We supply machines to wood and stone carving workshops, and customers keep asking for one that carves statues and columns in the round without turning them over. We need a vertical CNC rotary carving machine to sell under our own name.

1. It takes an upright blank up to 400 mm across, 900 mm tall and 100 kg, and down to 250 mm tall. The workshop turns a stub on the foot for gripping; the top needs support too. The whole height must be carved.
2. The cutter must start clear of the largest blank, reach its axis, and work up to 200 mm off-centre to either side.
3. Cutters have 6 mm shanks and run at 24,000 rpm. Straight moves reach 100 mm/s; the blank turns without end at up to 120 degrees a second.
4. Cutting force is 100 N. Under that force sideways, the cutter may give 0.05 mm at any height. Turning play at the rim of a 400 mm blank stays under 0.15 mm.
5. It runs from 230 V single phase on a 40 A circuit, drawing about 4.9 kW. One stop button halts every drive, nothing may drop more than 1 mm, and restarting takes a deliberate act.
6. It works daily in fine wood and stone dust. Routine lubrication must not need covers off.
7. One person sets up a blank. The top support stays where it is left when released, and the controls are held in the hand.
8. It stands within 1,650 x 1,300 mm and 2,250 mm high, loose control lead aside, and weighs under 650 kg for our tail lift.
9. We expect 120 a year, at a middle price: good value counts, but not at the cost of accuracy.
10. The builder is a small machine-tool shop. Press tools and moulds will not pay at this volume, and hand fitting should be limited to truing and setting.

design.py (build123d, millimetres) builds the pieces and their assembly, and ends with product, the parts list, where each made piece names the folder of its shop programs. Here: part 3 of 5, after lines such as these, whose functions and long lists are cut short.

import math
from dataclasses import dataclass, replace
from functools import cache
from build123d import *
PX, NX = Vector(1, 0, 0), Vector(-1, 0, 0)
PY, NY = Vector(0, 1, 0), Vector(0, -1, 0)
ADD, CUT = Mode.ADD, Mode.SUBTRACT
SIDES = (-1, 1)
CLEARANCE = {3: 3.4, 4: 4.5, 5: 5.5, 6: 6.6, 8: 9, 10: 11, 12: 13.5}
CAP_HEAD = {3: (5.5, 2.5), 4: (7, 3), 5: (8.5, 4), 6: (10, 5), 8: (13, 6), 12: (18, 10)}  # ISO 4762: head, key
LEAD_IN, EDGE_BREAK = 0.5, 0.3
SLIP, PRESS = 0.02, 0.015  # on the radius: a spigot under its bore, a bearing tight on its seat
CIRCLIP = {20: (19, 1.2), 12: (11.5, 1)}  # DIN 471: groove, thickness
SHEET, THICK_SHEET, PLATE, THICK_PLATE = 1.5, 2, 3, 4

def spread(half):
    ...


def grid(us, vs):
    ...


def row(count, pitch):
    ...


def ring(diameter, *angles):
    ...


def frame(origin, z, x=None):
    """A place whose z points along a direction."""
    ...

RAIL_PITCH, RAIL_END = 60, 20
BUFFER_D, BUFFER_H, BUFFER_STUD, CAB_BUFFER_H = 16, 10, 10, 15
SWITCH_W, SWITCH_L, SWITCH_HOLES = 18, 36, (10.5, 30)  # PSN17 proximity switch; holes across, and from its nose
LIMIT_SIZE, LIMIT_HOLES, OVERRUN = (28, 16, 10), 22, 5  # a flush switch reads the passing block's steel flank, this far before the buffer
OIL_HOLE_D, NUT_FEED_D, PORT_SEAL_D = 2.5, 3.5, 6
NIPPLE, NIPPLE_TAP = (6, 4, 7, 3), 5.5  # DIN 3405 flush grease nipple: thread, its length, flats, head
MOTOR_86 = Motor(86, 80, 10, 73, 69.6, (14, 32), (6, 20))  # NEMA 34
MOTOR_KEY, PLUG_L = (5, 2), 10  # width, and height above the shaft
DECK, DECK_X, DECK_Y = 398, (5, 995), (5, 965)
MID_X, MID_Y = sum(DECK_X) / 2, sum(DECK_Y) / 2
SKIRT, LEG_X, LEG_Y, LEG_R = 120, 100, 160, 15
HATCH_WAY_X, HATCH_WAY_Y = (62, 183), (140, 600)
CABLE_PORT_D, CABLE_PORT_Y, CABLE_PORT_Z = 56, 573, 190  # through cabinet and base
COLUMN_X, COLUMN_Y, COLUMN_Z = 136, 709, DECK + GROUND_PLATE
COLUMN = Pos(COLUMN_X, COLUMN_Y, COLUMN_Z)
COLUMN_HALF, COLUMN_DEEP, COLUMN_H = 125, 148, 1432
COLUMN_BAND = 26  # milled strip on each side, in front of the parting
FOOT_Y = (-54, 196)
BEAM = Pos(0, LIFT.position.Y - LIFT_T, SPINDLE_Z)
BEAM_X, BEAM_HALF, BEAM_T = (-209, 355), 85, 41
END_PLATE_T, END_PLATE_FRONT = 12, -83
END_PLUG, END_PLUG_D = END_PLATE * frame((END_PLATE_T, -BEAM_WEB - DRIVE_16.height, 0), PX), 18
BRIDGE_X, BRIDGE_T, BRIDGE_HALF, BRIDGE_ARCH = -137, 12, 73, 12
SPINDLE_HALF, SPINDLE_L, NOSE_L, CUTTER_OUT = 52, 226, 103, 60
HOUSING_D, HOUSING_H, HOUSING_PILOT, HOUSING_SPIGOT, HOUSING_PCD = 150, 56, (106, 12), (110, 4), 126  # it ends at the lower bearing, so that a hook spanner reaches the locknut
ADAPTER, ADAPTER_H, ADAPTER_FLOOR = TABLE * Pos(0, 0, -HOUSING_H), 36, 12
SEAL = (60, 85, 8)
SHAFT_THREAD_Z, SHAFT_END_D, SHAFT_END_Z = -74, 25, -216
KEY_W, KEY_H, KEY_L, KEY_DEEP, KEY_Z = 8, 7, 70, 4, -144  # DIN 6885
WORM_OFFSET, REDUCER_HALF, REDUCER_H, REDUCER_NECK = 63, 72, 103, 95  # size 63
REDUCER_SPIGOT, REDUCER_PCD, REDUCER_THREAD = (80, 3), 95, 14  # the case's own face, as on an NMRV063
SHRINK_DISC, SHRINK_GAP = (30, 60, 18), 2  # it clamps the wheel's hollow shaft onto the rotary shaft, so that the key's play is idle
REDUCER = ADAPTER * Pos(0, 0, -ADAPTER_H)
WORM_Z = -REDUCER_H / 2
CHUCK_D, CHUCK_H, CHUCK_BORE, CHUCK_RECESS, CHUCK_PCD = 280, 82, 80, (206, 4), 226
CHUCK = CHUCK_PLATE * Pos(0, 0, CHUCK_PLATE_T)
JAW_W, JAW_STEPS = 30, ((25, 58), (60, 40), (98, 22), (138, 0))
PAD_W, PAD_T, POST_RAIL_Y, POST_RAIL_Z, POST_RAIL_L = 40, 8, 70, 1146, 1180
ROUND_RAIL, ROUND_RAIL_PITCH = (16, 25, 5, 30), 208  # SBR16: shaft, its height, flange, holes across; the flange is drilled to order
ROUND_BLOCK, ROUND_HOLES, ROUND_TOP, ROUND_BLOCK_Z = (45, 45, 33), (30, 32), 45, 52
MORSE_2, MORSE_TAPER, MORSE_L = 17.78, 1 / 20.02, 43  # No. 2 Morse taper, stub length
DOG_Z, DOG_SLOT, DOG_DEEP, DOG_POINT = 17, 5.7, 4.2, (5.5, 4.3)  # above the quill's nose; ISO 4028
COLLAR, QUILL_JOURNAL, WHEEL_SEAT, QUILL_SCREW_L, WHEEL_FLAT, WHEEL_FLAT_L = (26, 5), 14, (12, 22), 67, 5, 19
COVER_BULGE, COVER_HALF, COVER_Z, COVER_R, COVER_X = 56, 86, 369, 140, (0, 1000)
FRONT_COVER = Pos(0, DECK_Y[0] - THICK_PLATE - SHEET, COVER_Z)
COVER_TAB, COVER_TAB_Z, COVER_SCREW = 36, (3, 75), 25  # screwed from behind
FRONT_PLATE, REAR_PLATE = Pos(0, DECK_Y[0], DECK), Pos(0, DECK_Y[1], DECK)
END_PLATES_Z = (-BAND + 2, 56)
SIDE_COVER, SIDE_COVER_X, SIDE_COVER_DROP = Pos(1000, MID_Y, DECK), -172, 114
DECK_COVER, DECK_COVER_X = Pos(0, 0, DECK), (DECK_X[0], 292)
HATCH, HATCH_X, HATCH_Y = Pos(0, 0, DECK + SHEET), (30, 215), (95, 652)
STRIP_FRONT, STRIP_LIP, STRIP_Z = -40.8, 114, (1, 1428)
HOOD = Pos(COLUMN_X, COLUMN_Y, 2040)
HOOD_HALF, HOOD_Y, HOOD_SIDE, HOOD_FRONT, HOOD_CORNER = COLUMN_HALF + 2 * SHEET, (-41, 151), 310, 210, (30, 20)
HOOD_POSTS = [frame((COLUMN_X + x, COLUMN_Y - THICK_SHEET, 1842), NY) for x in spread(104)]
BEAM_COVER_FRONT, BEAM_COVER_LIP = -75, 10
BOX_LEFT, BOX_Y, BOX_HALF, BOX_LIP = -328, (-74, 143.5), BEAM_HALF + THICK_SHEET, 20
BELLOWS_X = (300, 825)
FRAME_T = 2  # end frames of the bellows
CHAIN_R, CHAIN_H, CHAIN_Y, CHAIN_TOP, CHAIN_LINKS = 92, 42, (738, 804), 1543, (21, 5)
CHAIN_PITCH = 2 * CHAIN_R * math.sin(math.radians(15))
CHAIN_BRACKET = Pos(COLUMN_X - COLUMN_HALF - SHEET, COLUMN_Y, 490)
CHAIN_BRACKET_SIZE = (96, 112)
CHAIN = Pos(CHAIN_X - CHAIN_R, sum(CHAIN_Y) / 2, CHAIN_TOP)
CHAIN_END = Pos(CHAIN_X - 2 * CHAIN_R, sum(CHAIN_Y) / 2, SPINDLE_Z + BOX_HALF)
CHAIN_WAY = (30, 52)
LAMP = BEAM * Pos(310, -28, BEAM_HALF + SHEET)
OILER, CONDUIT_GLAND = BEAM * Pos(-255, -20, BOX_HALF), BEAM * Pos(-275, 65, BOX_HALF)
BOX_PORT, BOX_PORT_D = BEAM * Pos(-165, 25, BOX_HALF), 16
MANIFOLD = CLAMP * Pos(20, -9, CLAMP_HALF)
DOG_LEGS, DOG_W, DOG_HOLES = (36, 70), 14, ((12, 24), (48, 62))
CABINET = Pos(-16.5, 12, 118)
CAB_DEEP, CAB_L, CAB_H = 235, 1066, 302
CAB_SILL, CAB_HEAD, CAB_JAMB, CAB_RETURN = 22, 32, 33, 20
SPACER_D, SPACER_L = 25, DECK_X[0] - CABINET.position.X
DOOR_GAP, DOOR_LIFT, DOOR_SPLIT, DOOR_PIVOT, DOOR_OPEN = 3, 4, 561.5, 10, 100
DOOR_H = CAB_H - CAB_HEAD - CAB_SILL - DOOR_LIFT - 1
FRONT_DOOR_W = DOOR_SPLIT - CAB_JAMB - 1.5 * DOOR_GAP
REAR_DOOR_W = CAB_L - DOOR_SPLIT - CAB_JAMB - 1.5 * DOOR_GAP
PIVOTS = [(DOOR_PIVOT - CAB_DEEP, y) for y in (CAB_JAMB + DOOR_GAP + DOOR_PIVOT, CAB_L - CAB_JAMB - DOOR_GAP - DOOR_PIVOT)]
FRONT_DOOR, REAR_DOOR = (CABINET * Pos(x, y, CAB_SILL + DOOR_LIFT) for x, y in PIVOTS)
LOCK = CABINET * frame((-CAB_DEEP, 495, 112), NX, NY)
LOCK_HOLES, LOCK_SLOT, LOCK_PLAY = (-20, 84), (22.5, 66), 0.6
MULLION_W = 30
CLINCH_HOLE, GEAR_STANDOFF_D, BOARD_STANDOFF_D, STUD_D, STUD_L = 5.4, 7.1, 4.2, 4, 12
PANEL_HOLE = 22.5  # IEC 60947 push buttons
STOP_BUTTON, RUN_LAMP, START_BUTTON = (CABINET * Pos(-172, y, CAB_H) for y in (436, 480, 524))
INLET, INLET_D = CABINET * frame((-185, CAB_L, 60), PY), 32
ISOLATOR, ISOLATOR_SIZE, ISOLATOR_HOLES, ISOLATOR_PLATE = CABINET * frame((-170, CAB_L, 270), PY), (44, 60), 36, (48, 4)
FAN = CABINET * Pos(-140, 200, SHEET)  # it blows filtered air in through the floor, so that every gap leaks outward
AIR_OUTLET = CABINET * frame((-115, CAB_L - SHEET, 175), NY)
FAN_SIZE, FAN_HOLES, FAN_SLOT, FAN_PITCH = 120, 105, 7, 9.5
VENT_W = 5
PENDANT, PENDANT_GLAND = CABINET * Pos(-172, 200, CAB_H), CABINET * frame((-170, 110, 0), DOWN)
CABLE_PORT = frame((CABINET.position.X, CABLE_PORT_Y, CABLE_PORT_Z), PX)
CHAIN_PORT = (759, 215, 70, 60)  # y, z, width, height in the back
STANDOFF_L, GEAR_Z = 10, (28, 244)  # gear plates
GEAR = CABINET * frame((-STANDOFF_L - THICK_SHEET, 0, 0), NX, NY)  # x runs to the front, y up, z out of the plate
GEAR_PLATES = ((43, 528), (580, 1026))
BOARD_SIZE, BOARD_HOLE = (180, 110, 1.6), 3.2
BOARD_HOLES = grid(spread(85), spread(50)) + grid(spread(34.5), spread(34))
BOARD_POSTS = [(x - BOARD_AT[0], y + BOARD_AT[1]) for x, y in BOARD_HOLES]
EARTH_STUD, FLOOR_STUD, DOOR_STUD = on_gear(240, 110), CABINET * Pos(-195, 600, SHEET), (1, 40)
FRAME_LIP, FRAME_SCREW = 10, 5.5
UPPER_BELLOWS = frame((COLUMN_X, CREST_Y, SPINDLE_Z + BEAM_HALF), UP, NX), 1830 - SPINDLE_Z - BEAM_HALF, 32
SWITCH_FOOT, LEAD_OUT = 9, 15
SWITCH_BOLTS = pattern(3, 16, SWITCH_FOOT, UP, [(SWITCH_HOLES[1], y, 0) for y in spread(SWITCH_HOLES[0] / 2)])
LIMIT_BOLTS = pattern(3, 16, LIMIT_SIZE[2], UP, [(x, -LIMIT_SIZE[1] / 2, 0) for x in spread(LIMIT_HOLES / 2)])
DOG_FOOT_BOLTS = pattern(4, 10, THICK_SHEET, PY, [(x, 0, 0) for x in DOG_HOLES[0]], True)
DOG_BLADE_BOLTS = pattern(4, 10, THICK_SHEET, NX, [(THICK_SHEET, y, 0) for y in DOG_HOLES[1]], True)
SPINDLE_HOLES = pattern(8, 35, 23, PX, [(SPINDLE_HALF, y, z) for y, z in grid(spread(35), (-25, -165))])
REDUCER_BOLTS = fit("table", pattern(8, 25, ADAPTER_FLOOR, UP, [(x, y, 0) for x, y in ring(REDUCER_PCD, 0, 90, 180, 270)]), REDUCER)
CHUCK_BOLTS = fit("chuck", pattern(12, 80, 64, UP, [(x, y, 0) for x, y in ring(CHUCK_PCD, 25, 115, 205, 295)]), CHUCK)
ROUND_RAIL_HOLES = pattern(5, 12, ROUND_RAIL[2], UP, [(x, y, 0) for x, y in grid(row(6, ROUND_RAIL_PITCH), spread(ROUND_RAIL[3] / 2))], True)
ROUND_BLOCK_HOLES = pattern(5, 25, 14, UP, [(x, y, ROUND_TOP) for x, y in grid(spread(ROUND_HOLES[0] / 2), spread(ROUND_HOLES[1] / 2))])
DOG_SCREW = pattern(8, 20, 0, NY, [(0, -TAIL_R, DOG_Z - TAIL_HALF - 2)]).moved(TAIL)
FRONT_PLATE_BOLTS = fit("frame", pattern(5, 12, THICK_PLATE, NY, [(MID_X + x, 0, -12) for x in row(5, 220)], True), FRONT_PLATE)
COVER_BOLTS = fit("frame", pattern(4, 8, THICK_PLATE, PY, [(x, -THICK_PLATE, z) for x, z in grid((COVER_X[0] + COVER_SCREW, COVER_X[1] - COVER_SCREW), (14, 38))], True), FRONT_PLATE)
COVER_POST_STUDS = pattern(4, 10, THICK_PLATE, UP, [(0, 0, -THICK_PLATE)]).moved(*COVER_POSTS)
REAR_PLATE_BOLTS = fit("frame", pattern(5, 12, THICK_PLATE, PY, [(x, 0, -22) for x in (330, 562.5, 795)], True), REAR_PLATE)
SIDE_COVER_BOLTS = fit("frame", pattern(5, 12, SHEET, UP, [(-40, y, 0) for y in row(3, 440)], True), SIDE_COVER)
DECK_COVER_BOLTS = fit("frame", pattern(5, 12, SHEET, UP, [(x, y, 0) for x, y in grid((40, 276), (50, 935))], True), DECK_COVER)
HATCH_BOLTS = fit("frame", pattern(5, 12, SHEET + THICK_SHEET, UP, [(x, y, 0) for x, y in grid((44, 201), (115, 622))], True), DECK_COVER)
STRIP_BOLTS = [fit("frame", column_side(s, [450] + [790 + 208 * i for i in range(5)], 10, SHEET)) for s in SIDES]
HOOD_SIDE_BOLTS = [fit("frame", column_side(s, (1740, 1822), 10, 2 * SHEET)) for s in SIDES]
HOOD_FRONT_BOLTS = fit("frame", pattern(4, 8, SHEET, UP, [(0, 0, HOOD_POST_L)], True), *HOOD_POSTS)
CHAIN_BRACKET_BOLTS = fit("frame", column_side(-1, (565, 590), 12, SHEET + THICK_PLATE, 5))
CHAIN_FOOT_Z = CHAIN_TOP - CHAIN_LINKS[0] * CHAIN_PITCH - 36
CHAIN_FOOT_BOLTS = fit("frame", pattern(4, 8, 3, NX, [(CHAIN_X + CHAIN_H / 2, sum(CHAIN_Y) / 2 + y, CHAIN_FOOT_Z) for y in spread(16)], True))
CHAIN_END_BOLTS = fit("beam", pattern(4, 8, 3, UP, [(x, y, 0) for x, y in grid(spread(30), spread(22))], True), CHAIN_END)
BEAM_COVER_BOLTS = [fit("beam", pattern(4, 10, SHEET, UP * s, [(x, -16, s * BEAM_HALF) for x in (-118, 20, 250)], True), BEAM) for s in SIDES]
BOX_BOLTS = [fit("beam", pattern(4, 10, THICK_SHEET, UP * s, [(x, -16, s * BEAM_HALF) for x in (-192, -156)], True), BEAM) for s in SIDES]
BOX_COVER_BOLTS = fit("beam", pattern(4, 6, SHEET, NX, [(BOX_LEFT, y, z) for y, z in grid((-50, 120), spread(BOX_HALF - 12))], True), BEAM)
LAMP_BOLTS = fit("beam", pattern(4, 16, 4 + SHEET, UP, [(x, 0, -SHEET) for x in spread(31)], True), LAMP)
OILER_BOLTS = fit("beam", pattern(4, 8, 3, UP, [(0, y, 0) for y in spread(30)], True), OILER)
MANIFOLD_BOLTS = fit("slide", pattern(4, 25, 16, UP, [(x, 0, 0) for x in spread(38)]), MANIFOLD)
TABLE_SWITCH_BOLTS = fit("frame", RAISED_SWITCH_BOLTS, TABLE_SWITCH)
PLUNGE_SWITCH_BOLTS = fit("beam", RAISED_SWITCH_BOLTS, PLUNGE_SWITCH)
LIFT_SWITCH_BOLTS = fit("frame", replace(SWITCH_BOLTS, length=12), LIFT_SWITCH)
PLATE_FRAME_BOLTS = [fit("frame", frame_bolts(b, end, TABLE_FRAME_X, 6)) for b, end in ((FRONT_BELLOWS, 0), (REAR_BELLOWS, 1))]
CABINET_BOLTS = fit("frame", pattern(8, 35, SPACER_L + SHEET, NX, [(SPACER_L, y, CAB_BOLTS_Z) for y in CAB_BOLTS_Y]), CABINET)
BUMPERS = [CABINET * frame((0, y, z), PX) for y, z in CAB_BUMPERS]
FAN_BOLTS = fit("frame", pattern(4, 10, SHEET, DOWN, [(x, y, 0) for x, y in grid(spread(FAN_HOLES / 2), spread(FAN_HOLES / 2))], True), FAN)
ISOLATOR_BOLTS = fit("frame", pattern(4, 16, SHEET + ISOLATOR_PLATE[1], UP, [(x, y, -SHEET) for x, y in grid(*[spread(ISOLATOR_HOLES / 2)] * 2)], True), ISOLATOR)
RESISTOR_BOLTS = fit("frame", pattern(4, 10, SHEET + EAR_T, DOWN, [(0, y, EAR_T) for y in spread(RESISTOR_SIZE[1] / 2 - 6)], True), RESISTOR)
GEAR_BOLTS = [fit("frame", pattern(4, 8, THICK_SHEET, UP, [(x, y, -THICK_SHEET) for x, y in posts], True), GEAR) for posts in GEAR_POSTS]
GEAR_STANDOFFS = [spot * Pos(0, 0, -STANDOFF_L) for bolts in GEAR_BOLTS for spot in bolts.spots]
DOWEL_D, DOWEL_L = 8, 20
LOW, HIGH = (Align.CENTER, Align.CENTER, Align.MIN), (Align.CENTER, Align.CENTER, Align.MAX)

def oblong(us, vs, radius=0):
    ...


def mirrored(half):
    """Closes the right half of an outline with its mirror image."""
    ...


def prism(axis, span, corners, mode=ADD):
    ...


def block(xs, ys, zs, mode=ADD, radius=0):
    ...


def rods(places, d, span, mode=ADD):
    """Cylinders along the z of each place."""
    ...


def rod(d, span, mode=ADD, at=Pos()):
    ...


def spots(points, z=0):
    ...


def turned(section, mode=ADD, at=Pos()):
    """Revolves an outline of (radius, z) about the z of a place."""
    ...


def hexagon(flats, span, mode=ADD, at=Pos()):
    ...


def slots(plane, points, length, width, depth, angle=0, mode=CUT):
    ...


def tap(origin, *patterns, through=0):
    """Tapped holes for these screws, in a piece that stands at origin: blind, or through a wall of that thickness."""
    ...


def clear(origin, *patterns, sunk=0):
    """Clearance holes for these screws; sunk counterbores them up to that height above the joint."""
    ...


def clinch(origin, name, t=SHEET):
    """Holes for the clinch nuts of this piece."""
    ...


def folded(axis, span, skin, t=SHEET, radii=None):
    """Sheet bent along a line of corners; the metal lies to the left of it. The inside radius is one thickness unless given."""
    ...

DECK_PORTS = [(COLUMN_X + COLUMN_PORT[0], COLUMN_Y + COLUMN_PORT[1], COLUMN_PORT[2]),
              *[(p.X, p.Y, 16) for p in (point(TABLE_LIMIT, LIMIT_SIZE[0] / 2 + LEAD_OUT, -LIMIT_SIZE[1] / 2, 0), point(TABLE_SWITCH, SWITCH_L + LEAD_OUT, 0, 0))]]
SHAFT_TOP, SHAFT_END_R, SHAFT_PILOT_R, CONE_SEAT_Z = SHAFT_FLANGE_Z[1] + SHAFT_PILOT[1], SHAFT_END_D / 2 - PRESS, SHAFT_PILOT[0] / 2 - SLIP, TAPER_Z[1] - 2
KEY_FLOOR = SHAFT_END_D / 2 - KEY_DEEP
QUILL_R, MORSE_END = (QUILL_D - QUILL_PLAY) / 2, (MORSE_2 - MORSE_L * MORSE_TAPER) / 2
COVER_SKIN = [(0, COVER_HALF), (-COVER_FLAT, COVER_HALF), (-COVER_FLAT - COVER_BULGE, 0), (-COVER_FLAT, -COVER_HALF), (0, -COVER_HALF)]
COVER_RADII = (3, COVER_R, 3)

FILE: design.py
def make_left_cover_end():
    rim = [COVER_SKIN[0]] + [(*c, r + SHEET) for c, r in zip(COVER_SKIN[1:], COVER_RADII)] + [COVER_SKIN[-1]]
    with BuildPart() as end:
        prism("X", (-SHEET, 0), rim)
        block((-SHEET, 0), (-4, 0), (COVER_TAB_Z[0] - 2, COVER_TAB_Z[1] + 2), CUT)
        folded("Z", COVER_TAB_Z, [(COVER_TAB, SHEET), (-SHEET, SHEET), (-SHEET, -6)])
        clinch(FRONT_COVER, "Left cover end")
    return end.part


def make_right_cover_end():
    with BuildPart() as end:
        add(make_left_cover_end())
        mirror(about=Plane.YZ, mode=Mode.REPLACE)
    return end.part


def make_front_plate():
    with BuildPart() as plate:
        prism("Y", (-THICK_PLATE, 0), oblong((COVER_X[0] + 2, COVER_X[1] - 2), END_PLATES_Z, 2))
        clear(FRONT_PLATE, FRONT_PLATE_BOLTS, COVER_BOLTS, COVER_POST_STUDS)
        tap(FRONT_PLATE, PLATE_FRAME_BOLTS[0], through=THICK_PLATE)
    return plate.part


def make_rear_plate():
    with BuildPart() as plate:
        prism("Y", (0, THICK_PLATE), oblong(BELLOWS_X, END_PLATES_Z, 4))
        clear(REAR_PLATE, REAR_PLATE_BOLTS)
        tap(REAR_PLATE, PLATE_FRAME_BOLTS[1], through=THICK_PLATE)
    return plate.part


def make_side_cover():
    with BuildPart() as cover:
        folded("Y", spread(DECK_Y[1] - MID_Y), [(SHEET, -SIDE_COVER_DROP), (SHEET, SHEET), (SIDE_COVER_X, SHEET)])
        clear(SIDE_COVER, SIDE_COVER_BOLTS)
    return cover.part


def make_deck_cover():
    with BuildPart() as cover:
        block(DECK_COVER_X, DECK_Y, (0, SHEET), radius=2)
        block((0, COLUMN_X + COLUMN_HALF + 2), (COLUMN_Y + FOOT_Y[0] - 1, COLUMN_Y + FOOT_Y[1] + 1), (0, SHEET), CUT, 2)
        block(HATCH_WAY_X, HATCH_WAY_Y, (0, SHEET), CUT, LEG_R)
        rod(DECK_PORTS[2][2] + 6, (0, SHEET), CUT, Pos(*DECK_PORTS[2][:2]))
        clear(DECK_COVER, DECK_COVER_BOLTS, HATCH_BOLTS, TABLE_SWITCH_BOLTS)
    return cover.part


def make_hatch():
    with BuildPart() as hatch:
        block(HATCH_X, HATCH_Y, (0, THICK_SHEET), radius=3)
        clear(HATCH, HATCH_BOLTS)
    return hatch.part


def edge_strip(side, *more):
    skin = [(side * STRIP_LIP, STRIP_FRONT), (side * (COLUMN_HALF + SHEET), STRIP_FRONT), (side * (COLUMN_HALF + SHEET), COLUMN_BAND)]
    with BuildPart() as strip:
        folded("Z", STRIP_Z, skin[::side])
        clear(COLUMN, STRIP_BOLTS[side > 0], HOOD_SIDE_BOLTS[side > 0], *more)
    return strip.part


def make_left_strip():
    return edge_strip(-1, CHAIN_BRACKET_BOLTS)


def make_right_strip():
    return edge_strip(1)


HOOD_SKIN = mirrored([(HOOD_HALF, -HOOD_SIDE), (HOOD_HALF, -HOOD_CORNER[1]), (HOOD_HALF - HOOD_CORNER[0], 0)])
HOOD_R = 6


def make_hood():
    with BuildPart() as hood:
        folded("Y", HOOD_Y, HOOD_SKIN, radii=[HOOD_R] * 4)
        clear(HOOD, *HOOD_SIDE_BOLTS)
    return hood.part


def hood_panel(height):
    return [(HOOD_HALF, -height)] + [(*c, HOOD_R + SHEET) for c in HOOD_SKIN[1:-1]] + [(-HOOD_HALF, -height)]


def make_hood_front():
    with BuildPart() as panel:
        prism("Y", (HOOD_Y[0] - SHEET, HOOD_Y[0]), hood_panel(HOOD_FRONT))
        clear(HOOD, HOOD_FRONT_BOLTS)
    return panel.part


def make_hood_back():
    with BuildPart() as panel:
        prism("Y", (HOOD_Y[1], HOOD_Y[1] + SHEET), hood_panel(HOOD_SIDE))
        slots(Plane.XZ.offset(-HOOD_Y[1]), [(0, z - 100) for z in row(8, 14)], 120, VENT_W, -SHEET)  # vents
    return panel.part


def beam_cover(side, *more):
    skin = [(0, side * (BEAM_HALF + SHEET)), (BEAM_COVER_FRONT, side * (BEAM_HALF + SHEET)), (BEAM_COVER_FRONT, side * (BEAM_HALF - BEAM_COVER_LIP))]
    with BuildPart() as cover:
        folded("X", (BRIDGE_X + 0.5, BEAM_X[1] - 0.5), skin[::side])
        clear(BEAM, BEAM_COVER_BOLTS[side > 0], *more)
    return cover.part


def make_upper_beam_cover():
    return beam_cover(1, LAMP_BOLTS, PLUNGE_SWITCH_BOLTS)


def make_lower_beam_cover():
    return beam_cover(-1)


BOX_RIGHT, BOX_INSIDE = BRIDGE_X - 0.5, (BOX_Y[0] + THICK_SHEET, BOX_Y[1] - THICK_SHEET)


def make_motor_box_top():
    skin = [(BOX_RIGHT, -BEAM_HALF), (BOX_RIGHT, BOX_HALF), (BOX_LEFT, BOX_HALF), (BOX_LEFT, BOX_HALF - BOX_LIP)]
    end = (BEAM.inverse() * CHAIN_END).position
    with BuildPart() as top:
        folded("Y", BOX_INSIDE, skin, THICK_SHEET)
        block((BOX_RIGHT - 2 * THICK_SHEET, BOX_RIGHT), (BOX_INSIDE[0], 1), spread(BOX_HALF), CUT)
        block([end.X + x for x in spread(CHAIN_WAY[0] / 2)], [end.Y + y for y in spread(CHAIN_WAY[1] / 2)], (BEAM_HALF, BOX_HALF), CUT, 4)
        rod(25.5, (-THICK_SHEET, 0), CUT, BEAM.inverse() * CONDUIT_GLAND)
        rod(BOX_PORT_D, (-THICK_SHEET, 0), CUT, BEAM.inverse() * BOX_PORT)
        clear(BEAM, BOX_BOLTS[1])
        clinch(BEAM, "Motor box top", THICK_SHEET)
    return top.part


def make_motor_box_floor():
    """Floor and back wall."""
    relief = 3 * THICK_SHEET
    with BuildPart() as floor:
        folded("Y", (BOX_INSIDE[0], BOX_Y[1] - relief), [(BOX_LEFT, BOX_LIP - BOX_HALF), (BOX_LEFT, -BOX_HALF), (BOX_RIGHT, -BOX_HALF)], THICK_SHEET)
        folded("X", (BOX_LEFT + relief, BOX_RIGHT - THICK_SHEET), [(BOX_Y[1] - 2 * relief, -BOX_HALF), (BOX_Y[1], -BOX_HALF), (BOX_Y[1], BOX_HALF)], THICK_SHEET)
        clear(BEAM, BOX_BOLTS[0])
        clinch(BEAM, "Motor box floor", THICK_SHEET)
    return floor.part


def make_motor_box_cover():
    left, front, back = BOX_LEFT - SHEET, BOX_Y[0] - SHEET, BOX_Y[1] + SHEET
    with BuildPart() as cover:
        folded("Z", spread(BOX_HALF), [(left + BOX_LIP, back), (left, back), (left, front), (BOX_RIGHT, front)])
        clear(BEAM, BOX_COVER_BOLTS)
    return cover.part


def make_chain_bracket():
    with BuildPart() as bracket:
        prism("X", (-THICK_PLATE, 0), oblong((0, CHAIN_BRACKET_SIZE[0]), (0, CHAIN_BRACKET_SIZE[1]), 3))
        clear(CHAIN_BRACKET, CHAIN_BRACKET_BOLTS)
        tap(CHAIN_BRACKET, CHAIN_FOOT_BOLTS, LIFT_SWITCH_BOLTS, through=THICK_PLATE)
    return bracket.part


def make_switch_dog():
    with BuildPart() as dog:
        folded("Z", spread(DOG_W / 2), [(0, DOG_LEGS[1]), (0, 0), (DOG_LEGS[0], 0)], THICK_SHEET)
        clear(Pos(), DOG_FOOT_BOLTS, DOG_BLADE_BOLTS)
    return dog.part


# ================================================================ cabinet
def in_cabinet(places):
    return [CABINET.inverse() * place for place in places]


def grille(place):
    """Slots over the circle of a fan, in the sheet under this place."""
    for y in row(11, FAN_PITCH):
        slots(Plane(place), [(0, y)], 2 * round(math.sqrt((FAN_SIZE / 2 - 3)**2 - y**2)), FAN_SLOT, -SHEET)


def make_cabinet_body():
    front, inner, head = -CAB_DEEP, CAB_RETURN - CAB_DEEP, CAB_H - CAB_HEAD
    skin = [(inner, CAB_SILL), (front, CAB_SILL), (front, 0), (0, 0), (0, CAB_H), (front, CAB_H), (front, head), (inner, head)]
    y, z, wide, high = CHAIN_PORT
    with BuildPart() as body:
        folded("Y", (SHEET, CAB_L - SHEET), skin)
        clear(CABINET, CABINET_BOLTS)
        rods(in_cabinet(BUMPERS), CLEARANCE[4], (-SHEET, 0), CUT)
        rods(in_cabinet(GEAR_STANDOFFS), GEAR_STANDOFF_D, (0, SHEET), CUT)
        clinch(CABINET, "Cabinet body")
        rods(in_cabinet([FLOOR_STUD]), STUD_D, (-SHEET, 0), CUT)
        rods(spots(PIVOTS), 8, (0, SHEET), CUT)
        rods(in_cabinet([STOP_BUTTON, RUN_LAMP, START_BUTTON]), PANEL_HOLE, (-SHEET, 0), CUT)
        rods(in_cabinet([PENDANT_GLAND]), 12.5, (-SHEET, 0), CUT)
        rods(in_cabinet([CABLE_PORT]), CABLE_PORT_D, (-SHEET, 0), CUT)
        prism("X", (-SHEET, 0), oblong((y - wide / 2, y + wide / 2), (z - high / 2, z + high / 2), 10), CUT)
        grille(CABINET.inverse() * FAN)
        clear(CABINET, FAN_BOLTS)
    return body.part


def cabinet_end(side):
    """An end panel with its door jamb; its outer face lies at y = 0, and side is the way it looks."""
    jamb = (CAB_SILL + 0.5, CAB_H - CAB_HEAD - 0.5)
    with BuildPart() as end:
        prism("Y", (0, -side * SHEET), oblong((-CAB_DEEP, 0), (0, CAB_H), 2 * SHEET))
        block((-CAB_DEEP, 4 - CAB_DEEP), spread(SHEET), (jamb[0] - 2, jamb[1] + 2), CUT)
        folded("Z", jamb, [(6 - CAB_DEEP, 0), (-CAB_DEEP, 0), (-CAB_DEEP, -side * CAB_JAMB)][::side])
    return end.part


def make_cabinet_front_end():
    return cabinet_end(-1)


def make_cabinet_rear_end():
    origin = CABINET * Pos(0, CAB_L, 0)
    with BuildPart() as end:
        add(cabinet_end(1))
        grille(origin.inverse() * AIR_OUTLET)
        clear(origin, ISOLATOR_BOLTS, RESISTOR_BOLTS)
        rod(11, (-SHEET, 0), CUT, origin.inverse() * ISOLATOR)
        rod(INLET_D + 0.5, (-SHEET, 0), CUT, origin.inverse() * INLET)
    return end.part


def make_mullion():
    with BuildPart() as mullion:
        block((0, PLATE), spread(MULLION_W / 2), (0, CAB_H - 2 * SHEET))
    return mullion.part


SPACER_SECTION = oblong((CLEARANCE[8] / 2, SPACER_D / 2), (0, SPACER_L))


def make_cabinet_spacer():
    with BuildPart() as spacer:
        turned(SPACER_SECTION)
    return spacer.part


def door(width, side, meeting_edge):
    """A tray that stands on its lower pivot and reaches toward side along y."""
    face, back, near, far = -DOOR_PIVOT, CAB_RETURN - DOOR_PIVOT, -side * DOOR_PIVOT, side * (width - DOOR_PIVOT)
    corner = 2 * SHEET + 1
    with BuildPart() as tray:
        folded("Y", (near + side * corner, far - side * corner), [(back, DOOR_H), (face, DOOR_H), (face, 0), (back, 0)])
        skin = [(face + 12, near), (face, near), (face, far)] + [(face + x, far + side * y) for x, y in meeting_edge]
        folded("Z", (corner + SHEET, DOOR_H - corner - SHEET), skin[::-side])
        rod(4.2, (0, SHEET), CUT)
        rod(STUD_D, (0, SHEET), CUT, Pos(DOOR_STUD[0], side * DOOR_STUD[1]))
        rod(CAP_HEAD[4][0] + 0.3, (DOOR_H - SHEET, DOOR_H), CUT)
    return tray.part


def make_front_door():
    lock = FRONT_DOOR.inverse() * LOCK
    with BuildPart() as tray:
        add(door(FRONT_DOOR_W, 1, [(15, 0)]))
        slots(Plane(lock), [(0, LOCK_SLOT[1] / 2 - 2)], LOCK_SLOT[1] + LOCK_SLOT[0] - 4, LOCK_SLOT[0], -SHEET, 90)
        clinch(FRONT_DOOR, "Front door")
    return tray.part


def make_rear_door():
    """Its tongue lies behind the front door, so that one lock shuts both."""
    return door(REAR_DOOR_W, -1, [(15.5, 0), (15.5, 12)])


def gear_plate(k):
    with BuildPart() as plate:
        block([-y for y in GEAR_PLATES[k]], GEAR_Z, (-THICK_SHEET, 0), radius=3)
        clear(GEAR, GEAR_BOLTS[k])
        clinch(GEAR, ("Front gear plate", "Rear gear plate")[k], THICK_SHEET)
    return plate.part


def make_front_gear_plate():
    with BuildPart() as plate:
        add(gear_plate(0))
        rods(spots(BOARD_POSTS), BOARD_STANDOFF_D, (-THICK_SHEET, 0), CUT)
        rod(STUD_D, (-THICK_SHEET, 0), CUT, GEAR.inverse() * EARTH_STUD)
    return plate.part


def make_rear_gear_plate():
    y, z, wide, high = CHAIN_PORT
    with BuildPart() as plate:
        add(gear_plate(1))
        block((-y - wide / 2, -y + wide / 2), (z - high / 2 + 2, z + high), (-THICK_SHEET, 0), CUT, 10)
    return plate.part


def make_interface_board():
    with BuildPart() as board:
        block(spread(BOARD_SIZE[0] / 2), spread(BOARD_SIZE[1] / 2), (0, BOARD_SIZE[2]))
        rods(spots(BOARD_HOLES), BOARD_HOLE, (0, BOARD_SIZE[2]), CUT)
    return board.part


# ================================================================ bought: fasteners
def shank(d, length):
    tip = min(0.6, 0.12 * d)
    return [(0, -length), (d / 2 - tip, -length), (d / 2, tip - length), (d / 2, 0)]


@cache
def make_screw(d, length, button):
    head, key = CAP_HEAD[d]
    with BuildPart() as screw:
        if button:
            r, high = 0.95 * d, 0.55 * d
            turned(shank(d, length) + [(r, 0), (r, 0.15 * high), (0.91 * r, 0.4 * high), (0.41 * r, high), (0, high)])
            hexagon(0.6 * d, (0.4 * high, high), CUT)
        else:
            turned(shank(d, length) + [(head / 2, 0), (head / 2, 0.9 * d), (head / 2 - 0.09 * d, d), (0, d)])
            hexagon(key, (0.45 * d, d), CUT)
    return screw.part


def make_set_screw(d, length):
    with BuildPart() as screw:
        turned(shank(d, length) + [(0, 0)])
        hexagon(d / 2, (-0.39 * length, 0), CUT)
    return screw.part


def make_dog_screw():
    d, length, (tip, tip_l) = DOG_SCREW.d, DOG_SCREW.length, DOG_POINT
    with BuildPart() as screw:
        turned([(0, -length), (tip / 2, -length), (tip / 2, tip_l - length), (d / 2, tip_l + 1 - length), (d / 2, 0), (0, 0)])
        hexagon(d / 2, (-5, 0), CUT)
    return screw.part


def make_levelling_screw():
    with BuildPart() as screw:
        turned(shank(16, 50) + [(0, 0)])
        hexagon(24, (0, 10))
    return screw.part


def make_nut(d, flats, high):
    with BuildPart() as nut:
        hexagon(flats, (0, high))
        rod(d, (0, high), CUT)
    return nut.part


def make_ring(bore, outside, high):
    with BuildPart() as piece:
        turned(oblong((bore / 2, outside / 2), (0, high)))
    return piece.part


def make_clinch_nut():
    with BuildPart() as nut:
        turned([(2, -0.9), (2.7, -0.9), (2.7, 0), (3.95, 0), (3.95, 2), (2, 2)])
    return nut.part


def make_earth_stud():
    with BuildPart() as stud:
        rod(STUD_D, (0, STUD_L))
    return stud.part


def make_dowel():
    with BuildPart() as dowel:
        r, half = DOWEL_D / 2, DOWEL_L
        turned([(0, 0), (0.8 * r, 0), (r, 0.2 * r), (r, half - 0.2 * r), (0.8 * r, half), (0, half)])
    return dowel.part


def make_key(width, high, length):
    with BuildPart() as key:
        slots(Plane.XZ, [(0, 0)], length, width, high, 90, ADD)
    return key.part


def make_pillar(d, outside, length, stud):
    """A spacer pillar: a stud below, a tapped hole above."""
    with BuildPart() as pillar:
        rod(outside, (0, length))
        rod(d, (-stud, 0))
        rod(d, (length - 10, length), CUT)
    return pillar.part


def make_buffer(high):
    with BuildPart() as buffer:
        turned(shank(4, BUFFER_STUD) + [(BUFFER_D / 2, 0), (BUFFER_D / 2, high, 1.5), (0, high)])
    return buffer.part


def make_locknut(d, outside, high):
    with BuildPart() as nut:
        turned([(d / 2, 0), (outside / 2 - 2, 0), (outside / 2, 1.5), (outside / 2, high), (d / 2, high)])
        with PolarLocations(outside / 2, 4):
            Box(4, 5, high, align=LOW, mode=CUT)
    return nut.part


# ================================================================ bought: guides, screws, bearings
def rail_section(guide, play=0):
    w, h = guide.width / 2 + play, guide.height + play
    return mirrored([(w, 0), (w, 0.3 * h), (w - 2, 0.42 * h), (w - 2, 0.62 * h), (w, 0.74 * h), (w, 0.9 * h), (w - 1.5, h)])


def make_rail(guide, holes):
    bolts = guide.rail_bolts(holes)
    with BuildPart() as rail:
        prism("X", spread((holes - 1) * RAIL_PITCH / 2 + RAIL_END), rail_section(guide))
        rods(bolts.spots, guide.bolt + 0.6, (0, guide.web), CUT)
        rods(bolts.spots, CAP_HEAD[guide.bolt][0] + 1, (guide.web, guide.height), CUT)
    return rail.part


def make_guide_block(guide):
    """The O-rings of its two oil ports come with it, and are drawn as squeezed; both ports are drawn pierced, though only one is fed."""
    length, width, high = guide.block
    ports = spots(grid(spread(guide.port), [0]), high)
    with BuildPart() as carriage:
        block(spread(guide.steel / 2), spread(width / 2), (guide.gap, high))
        block(spread(length / 2), spread(width / 2 - 0.5), (guide.gap, high - 1))
        rods(ports, PORT_SEAL_D, (-1, 0))
        rods(ports, OIL_HOLE_D, (-4, 0), CUT)
        prism("X", spread(length / 2), rail_section(guide, 0.03), CUT)
        rods(guide.block_bolts(20).spots, guide.bolt, (-guide.thread, 0), CUT)
    return carriage.part


def make_round_rail():
    d, high, flange, _ = ROUND_RAIL
    with BuildPart() as rail:
        prism("X", spread(POST_RAIL_L / 2), mirrored([(PAD_W / 2, 0), (PAD_W / 2, flange), (9, flange), (3.5, high - 7)]))
        rod(d, spread(POST_RAIL_L / 2), at=frame((0, 0, high), PX))
        clear(Pos(), ROUND_RAIL_HOLES)
    return rail.part


def make_round_block():
    d, high, _, _ = ROUND_RAIL
    length, width, tall = ROUND_BLOCK
    with BuildPart() as carriage:
        block(spread(length / 2), spread(width / 2), (ROUND_TOP - tall, ROUND_TOP))
        rod(d + 0.04, spread(length / 2), CUT, frame((0, 0, high), PX))
        prism("X", spread(length / 2), mirrored([(10, ROUND_TOP - tall), (4, high - 3)]), CUT)
        rods(ROUND_BLOCK_HOLES.spots, 5, (-13, 0), CUT)
        for s in SIDES:  # the screws that take up its play
            hexagon(3, (-3, 0), CUT, frame((0, s * width / 2, high), PY * s))
    return carriage.part


def bearing_seat(size, length):
    """Where the floating bearing begins on a ball screw of this length."""
    return -length - (size.floating + size.bearing[1]) / 2

def make_ball_screw(size, length):
    r, j, s, groove, clip = size.d / 2, size.journal / 2, size.stub / 2, CIRCLIP[size.journal][0] / 2, CIRCLIP[size.journal][1] + 0.1
    far, neck, end = bearing_seat(size, length), size.fixed + size.locknut[1] + 2, size.coupling[2] + size.coupling[1] / 2 - 2
    with BuildPart() as screw:
        turned([(0, far - 4), (j - LEAD_IN, far - 4), (j, far - 4 + LEAD_IN), (j, far - clip), (groove, far - clip), (groove, far), (j, far), (j, far + size.bearing[1]), (r, far + size.bearing[1]),
                (r, size.wall), (j, size.wall), (j, neck - LEAD_IN), (j - LEAD_IN, neck), (s, neck), (s, end - LEAD_IN), (s - LEAD_IN, end), (0, end)])
    return screw.part


def make_circlip(d):
    """It hangs below z = 0, against the bearing."""
    groove, thick = CIRCLIP[d]
    with BuildPart() as clip:
        turned(oblong((groove / 2, d / 2 + 2), (-thick, 0)))
    return clip.part


def make_ball_nut(size):
    body, length, flange, thick, flats = size.nut[:5]
    face = size.housing[3] / 2
    with BuildPart() as nut:
        rod(flange, (face, face + thick))
        block(spread(flange), spread(flats / 2), (face, face + thick), Mode.INTERSECT)
        rod(body - 2 * SLIP, (face + thick - length, face))
        rod(size.d + 0.1, (face + thick - length, face + thick), CUT)
        clear(Pos(), size.nut_bolts)
        rod(OIL_HOLE_D, (-size.housing[2], 0), CUT, size.feed_hole)
    return nut.part


def motor_key(motor, span, mode):
    """The key on a 14 mm motor shaft, or its keyway; the 8 mm shaft is plain."""
    if motor.shaft[0] > 8:
        block((0, motor.shaft[0] / 2 + MOTOR_KEY[1] + 0.3 * (mode == CUT)), spread(MOTOR_KEY[0] / 2), span, mode)


def make_coupling(size, motor):
    """The wells of its two clamping screws are drawn, the screws and slits are not."""
    outside, length, start = size.coupling
    with BuildPart() as coupling:
        turned([(size.stub / 2, start), (outside / 2, start), (outside / 2, start + length), (motor.shaft[0] / 2, start + length),
                (motor.shaft[0] / 2, start + length / 2), (size.stub / 2, start + length / 2)])
        for k in row(3, length / 8):
            turned(oblong((outside / 2 - 4, outside), (start + length / 2 + k - 0.5, start + length / 2 + k + 0.5)), CUT)
        rods([frame((-0.32 * outside, 0, start + k * length), PY) for k in (0.12, 0.88)], 0.18 * outside, (0.1 * outside, outside), CUT)
        motor_key(motor, (start + length / 2, start + length), CUT)
    return coupling.part


def raceway(r, wide):
    return [(r, 0.3 * wide), (r - 0.8, 0.4 * wide), (r - 0.8, 0.6 * wide), (r, 0.7 * wide)]


def make_inner_ring(d, outside, wide):
    land = (d + 0.32 * (outside - d)) / 2
    with BuildPart() as piece:
        turned([(d / 2, 0), (land, 0), *raceway(land, wide), (land, wide), (d / 2, wide)])
    return piece.part


def make_outer_ring(d, outside, wide):
    """With its cage and rolling elements."""
    bore, lip = (d + 0.32 * (outside - d)) / 2 + 0.05, (outside - 0.32 * (outside - d)) / 2
    with BuildPart() as piece:
        turned([(bore, 0.3), (lip, 0.3), (lip, 0), (outside / 2, 0), (outside / 2, wide), (lip, wide), (lip, wide - 0.3), (bore, wide - 0.3), *raceway(bore, wide)[::-1]])
    return piece.part


def make_lip_seal():
    bore, outside, wide = SEAL[0] / 2, SEAL[1] / 2, SEAL[2]
    with BuildPart() as seal:
        turned([(outside, 0), (outside, wide), (bore + 1, wide), (bore + 1, 4), (bore - 0.2, 2.5), (bore + 1, 1), (bore + 2.5, 1), (bore + 2.5, wide - 2), (outside - 2, wide - 2), (outside - 2, 0)])
    return seal.part


# ================================================================ bought: motors, reducer, chuck, spindle
def motor_section(motor, inset=0):
    half, notch = motor.square / 2 - inset, motor.holes / 2 - motor.bolt[0] - 1
    right = [(notch, -half), (notch, -notch, 3), (half, -notch), (half, notch), (notch, notch, 3), (notch, half)]
    return mirrored(right)


def make_motor_stator(motor):
    with BuildPart() as stator:
        block(spread(motor.square / 2), spread(motor.square / 2), (0, motor.flange), radius=4)
        prism("Z", (motor.flange, motor.length), motor_section(motor))
        rod(motor.pilot - 2 * SLIP, (-1.6, 0))
        rod(motor.square * 0.55 + 0.6, (motor.flange + 3.5, motor.length - 11.5), CUT)
        rod(motor.shaft[0] + 0.06, (-1.6, motor.length), CUT)
        clear(Pos(), motor.bolts)
    return stator.part


def make_motor_rotor(motor):
    with BuildPart() as rotor:
        rod(motor.shaft[0], (-motor.shaft[1], motor.length + motor.brake + 10))
        rod(motor.square * 0.55, (motor.flange + 4, motor.length - 12))
        motor_key(motor, (2 - motor.shaft[1], -5), ADD)
        if motor.brake:
            rod(motor.square * 0.6, (motor.length + 6, motor.length + 10))
        rod(motor.square * 0.4, (motor.length + motor.brake + 7, motor.length + motor.brake + 8))
    return rotor.part


def make_motor_brake(motor):
    with BuildPart() as brake:
        prism("Z", (motor.length, motor.length + motor.brake), motor_section(motor, 1))
        rod(motor.square * 0.6 + 2, (motor.length + 5.7, motor.length + 10.3), CUT)
        rod(motor.shaft[0] + 2, (motor.length, motor.length + motor.brake), CUT)
    return brake.part


PLUG_NOSE = [(-14, -4.5), (14, -4.5), (14, 1.5), (11, 4.5), (-14, 4.5)]


def make_motor_encoder(motor):
    """The rear cover with the encoder, and the keyed socket for all of the motor's leads."""
    start, (out, z) = motor.length + motor.brake, motor.socket
    with BuildPart() as cover:
        prism("Z", (start, start + motor.encoder), motor_section(motor, 1))
        block((0, out), spread(17), (z - 7, z + 7), radius=2)
        rod(motor.square * 0.4 + 4, (start, start + 12), CUT)
        prism("X", (out - 5, out), [(u, z + v) for u, v in PLUG_NOSE], CUT)
    return cover.part


def make_motor_plug():
    with BuildPart() as plug:
        prism("X", (-5, 0), PLUG_NOSE)
        prism("X", (0, PLUG_L), oblong(spread(16), spread(6.5), 2))
    return plug.part


WHEEL_D, WHEEL_W, WORM_D, WORM_JOURNAL, HOLLOW_D = 98, 26, 27, 22, 40
WORM = frame((WORM_OFFSET, -REDUCER_NECK, WORM_Z), NY, NX)


def make_reducer_case():
    half = MOTOR_86.square / 2
    with BuildPart() as case:
        block((-REDUCER_HALF, WORM_OFFSET + 39), spread(REDUCER_HALF), (-REDUCER_H, 0), radius=14)
        rod(REDUCER_SPIGOT[0] - 2 * SLIP, (0, REDUCER_SPIGOT[1]))
        block((WORM_OFFSET - half, WORM_OFFSET + half), (-REDUCER_NECK, -REDUCER_HALF + 14), (WORM_Z - half, WORM_Z + half))
        rod(WHEEL_D + 8, (WORM_Z - WHEEL_W / 2 - 0.5, WORM_Z + WHEEL_W / 2 + 0.5), CUT)
        rod(HOLLOW_D + 0.06, (-REDUCER_H, REDUCER_SPIGOT[1]), CUT)
        rod(WORM_D + 8, (-REDUCER_NECK - 28, -REDUCER_NECK + 28), CUT, WORM)
        rod(WORM_JOURNAL + 0.06, (-REDUCER_NECK - 60, 0), CUT, WORM)
        rod(MOTOR_86.pilot, (-2, 0), CUT, WORM)
        rods(MOTOR_86.bolts.moved(WORM).spots, 6, (-13, 0), CUT)
        rods(REDUCER_BOLTS.within(REDUCER).spots, 8, (-REDUCER_THREAD, 0), CUT)
    return case.part


def make_worm_wheel():
    """Under the shrink disc its hollow shaft is drawn as squeezed onto the rotary shaft."""
    end = SHAFT_END_Z + HOUSING_H + ADAPTER_H
    with BuildPart() as wheel:
        rod(HOLLOW_D, (-REDUCER_H, REDUCER_SPIGOT[1]))
        rod(SHRINK_DISC[0], (end, -REDUCER_H))
        rod(WHEEL_D, (WORM_Z - WHEEL_W / 2, WORM_Z + WHEEL_W / 2))
        rod(SHAFT_END_D, (-REDUCER_H, REDUCER_SPIGOT[1]), CUT)
        rod(2 * SHAFT_END_R, (end, -REDUCER_H), CUT)
        block(spread(KEY_W / 2 + SLIP), (-KEY_FLOOR - KEY_H - 0.3, 0), (SHRINK_GAP - REDUCER_H, REDUCER_SPIGOT[1]), CUT)
    return wheel.part


def make_shrink_disc():
    """Its seven screws draw the two outer rings up the slit inner one."""
    bore, outside, wide = SHRINK_DISC
    with BuildPart() as disc:
        rod(outside, (0, wide))
        turned(oblong((bore / 2 + 3, outside), (wide / 2 - 1, wide / 2 + 1)), CUT)
        for spot in spots(ring(44, *[360 * k / 7 for k in range(7)])):
            hexagon(8, (wide, wide + 3.5), at=spot)
        rod(bore, (0, wide), CUT)
    return disc.part


def make_worm():
    with BuildPart() as worm:
        rod(WORM_JOURNAL, (-REDUCER_NECK - 59.5, -3))
        rod(WORM_D, (-REDUCER_NECK - 27.95, -REDUCER_NECK + 27.95))
        rod(MOTOR_86.shaft[0], (-MOTOR_86.shaft[1] - 2, -3), CUT)
        motor_key(MOTOR_86, (-MOTOR_86.shaft[1] - 2, -3), CUT)
    return worm.part


def make_chuck_body():
    with BuildPart() as chuck:
        turned([(CHUCK_BORE / 2, CHUCK_RECESS[1]), (CHUCK_RECESS[0] / 2, CHUCK_RECESS[1]), (CHUCK_RECESS[0] / 2, 0), (CHUCK_D / 2, 0),
                (CHUCK_D / 2, CHUCK_H - 2), (CHUCK_D / 2 - 2, CHUCK_H), (CHUCK_BORE / 2, CHUCK_H)])
        with Locations((0, 0, CHUCK_H)):
            with PolarLocations(CHUCK_D / 4, 4):
                Box(CHUCK_D / 2 + 2, JAW_W, 26, align=HIGH, mode=CUT)
        pinions = [Rot(0, 0, a) * frame((CHUCK_D / 2, 0, 32), PX) for a in (-45, 135)]
        rods(pinions, 34, (-5, 1), CUT)
        with Locations(*pinions):
            Box(14, 14, 25, align=HIGH, mode=CUT)
        clear(CHUCK, CHUCK_BOLTS, sunk=CHUCK_H)
    return chuck.part


def make_chuck_jaw():
    steps = [(r, CHUCK_H + h) for (a, h), (b, _) in zip(JAW_STEPS, JAW_STEPS[1:]) for r in (a, b)]
    nose = JAW_STEPS[0][0]
    with BuildPart() as jaw:
        prism("Y", spread(JAW_W / 2), [(nose, CHUCK_H - 26)] + steps + [(JAW_STEPS[-1][0], CHUCK_H - 26)])
        for s in SIDES:
            prism("Z", (0, 2 * CHUCK_H), [(nose, s * 4), (nose + 14, s * JAW_W / 2), (nose, s * JAW_W / 2)], CUT)
    return jaw.part


COWL_L, SPINDLE_SHAFT, TERMINAL_BOX = 50, 34, (-SPINDLE_HALF - 36, 34, (-222, -132))
SPINDLE_SEAMS = (-75, -SPINDLE_L + 2)  # where its end shields meet the stator's case


def make_spindle_body():
    with BuildPart() as body:
        block(spread(SPINDLE_HALF), spread(SPINDLE_HALF), (-SPINDLE_L, 0), radius=4)
        for z in SPINDLE_SEAMS:
            with BuildSketch(Plane.XY.offset(z)):
                Rectangle(2 * SPINDLE_HALF, 2 * SPINDLE_HALF)
                RectangleRounded(2 * SPINDLE_HALF - 1.2, 2 * SPINDLE_HALF - 1.2, 4, mode=CUT)
            extrude(amount=0.8, mode=CUT)
        rod(66, (-SPINDLE_L + 39, -39), CUT)
        rod(SPINDLE_SHAFT + 0.06, (-SPINDLE_L, 0), CUT)
        rods(SPINDLE_HOLES.spots, 8, (-15, 0), CUT)
    return body.part


def make_spindle_nose():
    with BuildPart() as nose:
        turned([(SPINDLE_SHAFT / 2 + 0.03, 0), (46, 0), (46, 10), (36, 14), (36, 44), (32, 48), (SPINDLE_SHAFT / 2 + 0.03, 48)])
        for spot in spots(ring(82, 45, 135, 225, 315)):
            rod(CAP_HEAD[4][0], (10, 16), at=spot)
            hexagon(CAP_HEAD[4][1], (14, 16), CUT, spot)
    return nose.part


def make_spindle_cowl():
    out, half, zs = TERMINAL_BOX
    with BuildPart() as cowl:
        block(spread(SPINDLE_HALF - 1), spread(SPINDLE_HALF - 1), (-SPINDLE_L - COWL_L, -SPINDLE_L), radius=14)
        fillet(cowl.faces().sort_by(Axis.Z)[0].edges(), 8)
        rod(90, (-SPINDLE_L - COWL_L + 4, -SPINDLE_L), CUT)
        slots(Plane.XY.offset(-SPINDLE_L - COWL_L), [(0, y) for y in row(6, 9)], 64, 4, 4)
    return cowl.part


def make_spindle_terminal_box():
    out, half, zs = TERMINAL_BOX
    with BuildPart() as box:
        prism("X", (out, -SPINDLE_HALF), oblong(spread(half), zs, 16))
        fillet(box.faces().sort_by(Axis.X)[0].edges(), 5)
        rod(28, (zs[0] - 24, zs[0] + 4), at=Pos((out - SPINDLE_HALF) / 2, 0))
    return box.part


COLLET_MOUTH, COLLET_END = NOSE_L - 9, NOSE_L - 31.5  # DIN 6499 ER20
COLLET_CONE = [(10, COLLET_MOUTH), (10 - (COLLET_MOUTH - COLLET_END) * math.tan(math.radians(8)), COLLET_END)]
COLLET_FACE = [(7, NOSE_L), (10.5, NOSE_L - 6)]


def make_collet():
    with BuildPart() as collet:
        turned([(3, COLLET_END), (3, NOSE_L), *COLLET_FACE, *COLLET_CONE])
        with Locations((0, 0, COLLET_END + 4)):
            with PolarLocations(7, 6):
                Box(10, 0.5, 30, align=LOW, mode=CUT)
    return collet.part


def make_collet_nut():
    with BuildPart() as nut:
        turned([(12.5, NOSE_L - 19), (17, NOSE_L - 19), (17, NOSE_L - 3), (14, NOSE_L), *COLLET_FACE, (12.5, NOSE_L - 6)])
        with Locations((0, 0, NOSE_L - 10)):
            with PolarLocations(17, 6):
                Box(4, 5, 10, align=LOW, mode=CUT)
    return nut.part


def make_spindle_rotor():
    """With its fan. It runs in the bought spindle's own angular contact bearings, in the nose and in the rear shield"""
    r, back = SPINDLE_SHAFT / 2, -SPINDLE_L
    with BuildPart() as rotor:
        turned([(0, back - 30), (42, back - 30), (42, back - 12), (r, back - 8), (r, back + 40), (32.5, back + 40), (32.5, -40), (r, -40), (r, 56), (14, 58), (14, NOSE_L - 22),
                (12.5, NOSE_L - 22), (12.5, COLLET_MOUTH), *COLLET_CONE, (COLLET_CONE[1][0], COLLET_END - 4), (0, COLLET_END - 4)])
    return rotor.part


def make_cutter():
    tip = NOSE_L + CUTTER_OUT
    with BuildPart() as cutter:
        turned([(0, NOSE_L - 30), (3, NOSE_L - 30), (3, tip - 30), (1, tip, 0.9), (0, tip)])
    return cutter.part


# ================================================================ bought: tailstock fittings
def make_live_centre_shank():
    with BuildPart() as centre:
        turned([(0, MORSE_L - 2), (MORSE_END + MORSE_TAPER, MORSE_L - 2), (MORSE_2 / 2, 0), (MORSE_2 / 2, -2), (21, -2), (21, -14), (19, -16), (7.03, -16), (7.03, -6), (0, -6)])
    return centre.part


def make_live_centre_point():
    with BuildPart() as tip:
        turned([(0, -6), (7, -6), (7, -16.3), (10, -16.3), (0.3, -33), (0, -33)])
    return tip.part


WHEEL_SCREW = frame((-WHEEL_FLAT - 8, 0, 9), NX)


def make_handwheel():
    with BuildPart() as wheel:
        turned([(WHEEL_SEAT[0] / 2, 0), (14, 0), (14, 16), (40, 18), (40, 15, 1), (52, 15, 5), (52, 27, 5), (40, 27, 1), (40, 23), (14, 22), (WHEEL_SEAT[0] / 2, 22)])
        rods(spots(ring(55, 30, 90, 150, 210, 270, 330)), 19, (10, 30), CUT)
        turned([(0, 25), (3.5, 25), (4.5, 85, 3), (0, 85)], at=Pos(-46, 0))
        rod(5, (-9, 3), CUT, WHEEL_SCREW)
    return wheel.part


def make_lever(length):
    with BuildPart() as lever:
        turned(shank(8, length) + [(8, 0), (8, 28, 3), (0, 28)])
        prism("Y", spread(5), [(0, 16), (68, 30, 3), (68, 38, 3), (0, 26)])
    return lever.part


# ================================================================ bought: bellows, chain, lamp, switches
def make_bellows(shape, length, folds, near_holes, far_holes, tabs=False, nipples=()):
    """Pleated cloth between two end frames. It runs along z; the crests lie at y = 0."""
    half, depth, skirt, lip = shape
    pitch, cloth = (length - 2 * FRAME_T) / folds, 2
    with BuildPart() as bellows:
        for i in range(2 * folds + 1):
            top, side = -(depth - cloth) * (i % 2), half - 8 * (i % 2) * bool(skirt)
            right = [(side, top), (side, -skirt), (side - cloth, -skirt), (side - cloth, top - cloth)] if skirt else [(side, top), (side, top - cloth)]
            with BuildSketch(Plane.XY.offset(FRAME_T + i * pitch / 2)):
                Polygon(*mirrored(right), align=None)
        loft(ruled=True)
        for z, holes in ((0, near_holes), (length - FRAME_T, far_holes)):
            legs = [(half, -skirt), (half - 10, -skirt), (half - 10, -depth)] if skirt else [(half, -depth)]
            prism("Z", (z, z + FRAME_T), mirrored([(half, 0)] + legs))
            if holes:
                block(spread(lip), (0, FRAME_LIP), (z, z + FRAME_T))
                rods(spots(grid(holes, [FRAME_SCREW]), z), CLEARANCE[4], (0, FRAME_T), CUT)
        for x, _, z in [nipple.position for nipple in nipples]:
            block((x - 5, x + 5), (0.5, FRAME_LIP), (z - FRAME_T, z + FRAME_T), CUT)
        for post in [UPPER_BELLOWS[0].inverse() * p for p in HOOD_POSTS] * tabs:
            x, y, z = post.position
            prism("X", (x - 8, x + 8), [(-depth, length), (y, length), (y, z + 8), (y - FRAME_T, z + 8), (y - FRAME_T, length - FRAME_T), (-depth, length - FRAME_T)])
            rod(CLEARANCE[4], (-FRAME_T, 0), CUT, post)
    return bellows.part


def make_drag_chain():
    """Its origin lies in the middle of the bend."""
    pins = ([(CHAIN_R, -CHAIN_PITCH * i) for i in range(CHAIN_LINKS[0], 0, -1)] + ring(2 * CHAIN_R, *range(0, 181, 30))
            + [(-CHAIN_R, -CHAIN_PITCH * i) for i in range(1, CHAIN_LINKS[1] + 1)])
    links = [((Vector(*a) + Vector(*b)) / 2, math.degrees(math.atan2(b[1] - a[1], b[0] - a[0]))) for a, b in zip(pins, pins[1:])]
    half, inner, high = (CHAIN_Y[1] - CHAIN_Y[0]) / 2, CHAIN_WAY[1] / 2, CHAIN_H / 2
    end_z, foot_z = CHAIN_END.position.Z - CHAIN_TOP, CHAIN_FOOT_Z - CHAIN_TOP
    with BuildPart() as chain:
        for k, (near, far, width) in enumerate(((inner, inner + 3.5, CHAIN_H - 1), (inner + 3.5, half, CHAIN_H - 0.4))):
            with BuildSketch(Plane.XZ.offset(near)):
                with Locations(*[Pos(middle) * Rot(0, 0, angle) for middle, angle in links[k::2]]):
                    SlotCenterToCenter(CHAIN_PITCH, width)
            extrude(amount=far - near, clean=False)
        rods([frame((x, -half, z), NY) for x, z in pins], 14, (-1, 1))
        with BuildSketch(Plane.XZ):
            with Locations(*[Pos(middle) * Rot(0, 0, angle) * Pos(0, s * (high - 3.5)) for middle, angle in links for s in SIDES]):
                Rectangle(22, 4)
        extrude(amount=inner + 4, clean=False)
        mirror(about=Plane.XZ)
        for s in SIDES:
            block((CHAIN_R - 8, CHAIN_R + high), (s * (inner + 1), s * (half - 1)), (foot_z - 10, pins[0][1]))
            block((-CHAIN_R - 16, -CHAIN_R + 16), (s * (inner + 1), s * (half - 1)), (end_z, pins[-1][1]))
        block((CHAIN_R + high - 3, CHAIN_R + high), spread(half - 1), (foot_z - 10, foot_z + 12))
        block((-CHAIN_R - 37, -CHAIN_R + 37), spread(half - 1), (end_z, end_z + 3))
        block((-CHAIN_R - CHAIN_WAY[0] / 2, -CHAIN_R + CHAIN_WAY[0] / 2), spread(inner), (end_z, end_z + 3), CUT)
        clear(CHAIN, CHAIN_FOOT_BOLTS, CHAIN_END_BOLTS)
    return chain.part


def make_lamp():
    rise, bend, lean, drop = 282, 68, 18, 62
    end = Vector(0, -bend * (1 + math.cos(math.radians(lean))), rise + bend * math.sin(math.radians(lean)))
    way = Vector(0, -math.sin(math.radians(lean)), -math.cos(math.radians(lean)))
    with BuildPart() as lamp:
        slots(Plane.XY, [(0, 0)], 76, 52, 4, mode=ADD)
        turned([(0, 4), (25, 4), (25, 34, 10), (12, 42), (12, 62), (0, 62)])
        with BuildLine() as neck:
            Line((0, 0, 50), (0, 0, rise))
            ThreePointArc((0, 0, rise), (0, -bend, rise + bend), end)
            Line(end, end + way * drop)
        with BuildSketch(Plane.XY.offset(50)):
            Circle(8)
        sweep(path=neck.wire())
        turned([(0, -4), (12, -4), (14, 10), (32, 24, 12), (39, 100), (39, 104), (35, 104), (35, 98), (0, 98)], at=frame(end + way * drop, way))
        rod(20, (10, 36), at=frame(end + way * (drop + 26), Vector(0, -1, 0.6)))
        clear(LAMP, LAMP_BOLTS)
    return lamp.part


def make_proximity_switch():
    with BuildPart() as switch:
        prism("Y", spread(SWITCH_W / 2), [(0, 0), (SWITCH_L, 0), (SWITCH_L, SWITCH_FOOT), (25, SWITCH_FOOT), (25, SWITCH_W, 1), (0, SWITCH_W, 1)])
        clear(Pos(), SWITCH_BOLTS)
    return switch.part


def make_limit_switch():
    """It senses from the middle of its face at y = 0, and lies on either flat side."""
    length, deep, high = LIMIT_SIZE
    with BuildPart() as switch:
        block(spread(length / 2), (-deep, 0), (0, high), radius=2)
        clear(Pos(), LIMIT_BOLTS)
    return switch.part


def make_grease_nipple():
    d, length, flats, head = NIPPLE
    with BuildPart() as nipple:
        turned(shank(d, length) + [(0, 0)])
        hexagon(flats, (0, head))
        turned([(0, -length), (1, -length), (1, head - 1.5), (2.5, head), (0, head)], CUT)
    return nipple.part


def make_end_plug():
    r = END_PLUG_D / 2
    with BuildPart() as plug:
        turned([(0, 1), (r + 1.5, 1), (r + 1.5, 0), (r, 0), (r, -END_PLATE_T), (r + 0.4, -END_PLATE_T), (r - 0.4, -END_PLATE_T - 2), (r - 1, -END_PLATE_T - 2), (r - 1, 0), (0, 0)])
    return plug.part


def make_barrel_switch():
    with BuildPart() as switch:
        rod(12, (-45, 0))
    return switch.part


def make_oil_pump():
    with BuildPart() as pump:
        slots(Plane.XY, [(0, 0)], 72, 36, 3, 90, ADD)
        turned([(0, 3), (24, 3), (24, 18, 3), (6, 18), (6, 24), (0, 24)])
        clear(OILER, OILER_BOLTS)
    return pump.part


def make_oil_manifold():
    with BuildPart() as manifold:
        block(spread(45), spread(8), (0, 16))
        rods([frame((x, -8, 8), NY) for x in row(4, 16)] + [frame((s * 45, 0, 8), PX * s) for s in SIDES], 9, (0, 10))
        clear(MANIFOLD, MANIFOLD_BOLTS)
    return manifold.part


def make_grommet(hole, sheet):
    r = hole / 2
    with BuildPart() as grommet:
        turned([(r - 2, 2, 1), (r + 2, 2, 1), (r + 2, 0), (r, 0), (r, -sheet), (r + 1, -sheet), (r, -sheet - 2), (r - 2, -sheet - 2, 1)])
    return grommet.part


def make_edge_trim():
    """Lines the chain cables' port in the cabinet's back."""
    _, _, wide, high = CHAIN_PORT
    with BuildPart() as trim:
        for grow, span, mode in ((2, (0, 1.5), ADD), (0, (-SHEET, 0), ADD), (1, (-SHEET - 1.5, -SHEET), ADD), (-1.5, (-SHEET - 1.5, 1.5), CUT)):
            prism("X", span, oblong(spread(wide / 2 + grow), spread(high / 2 + grow), 10 + grow), mode)
    return trim.part
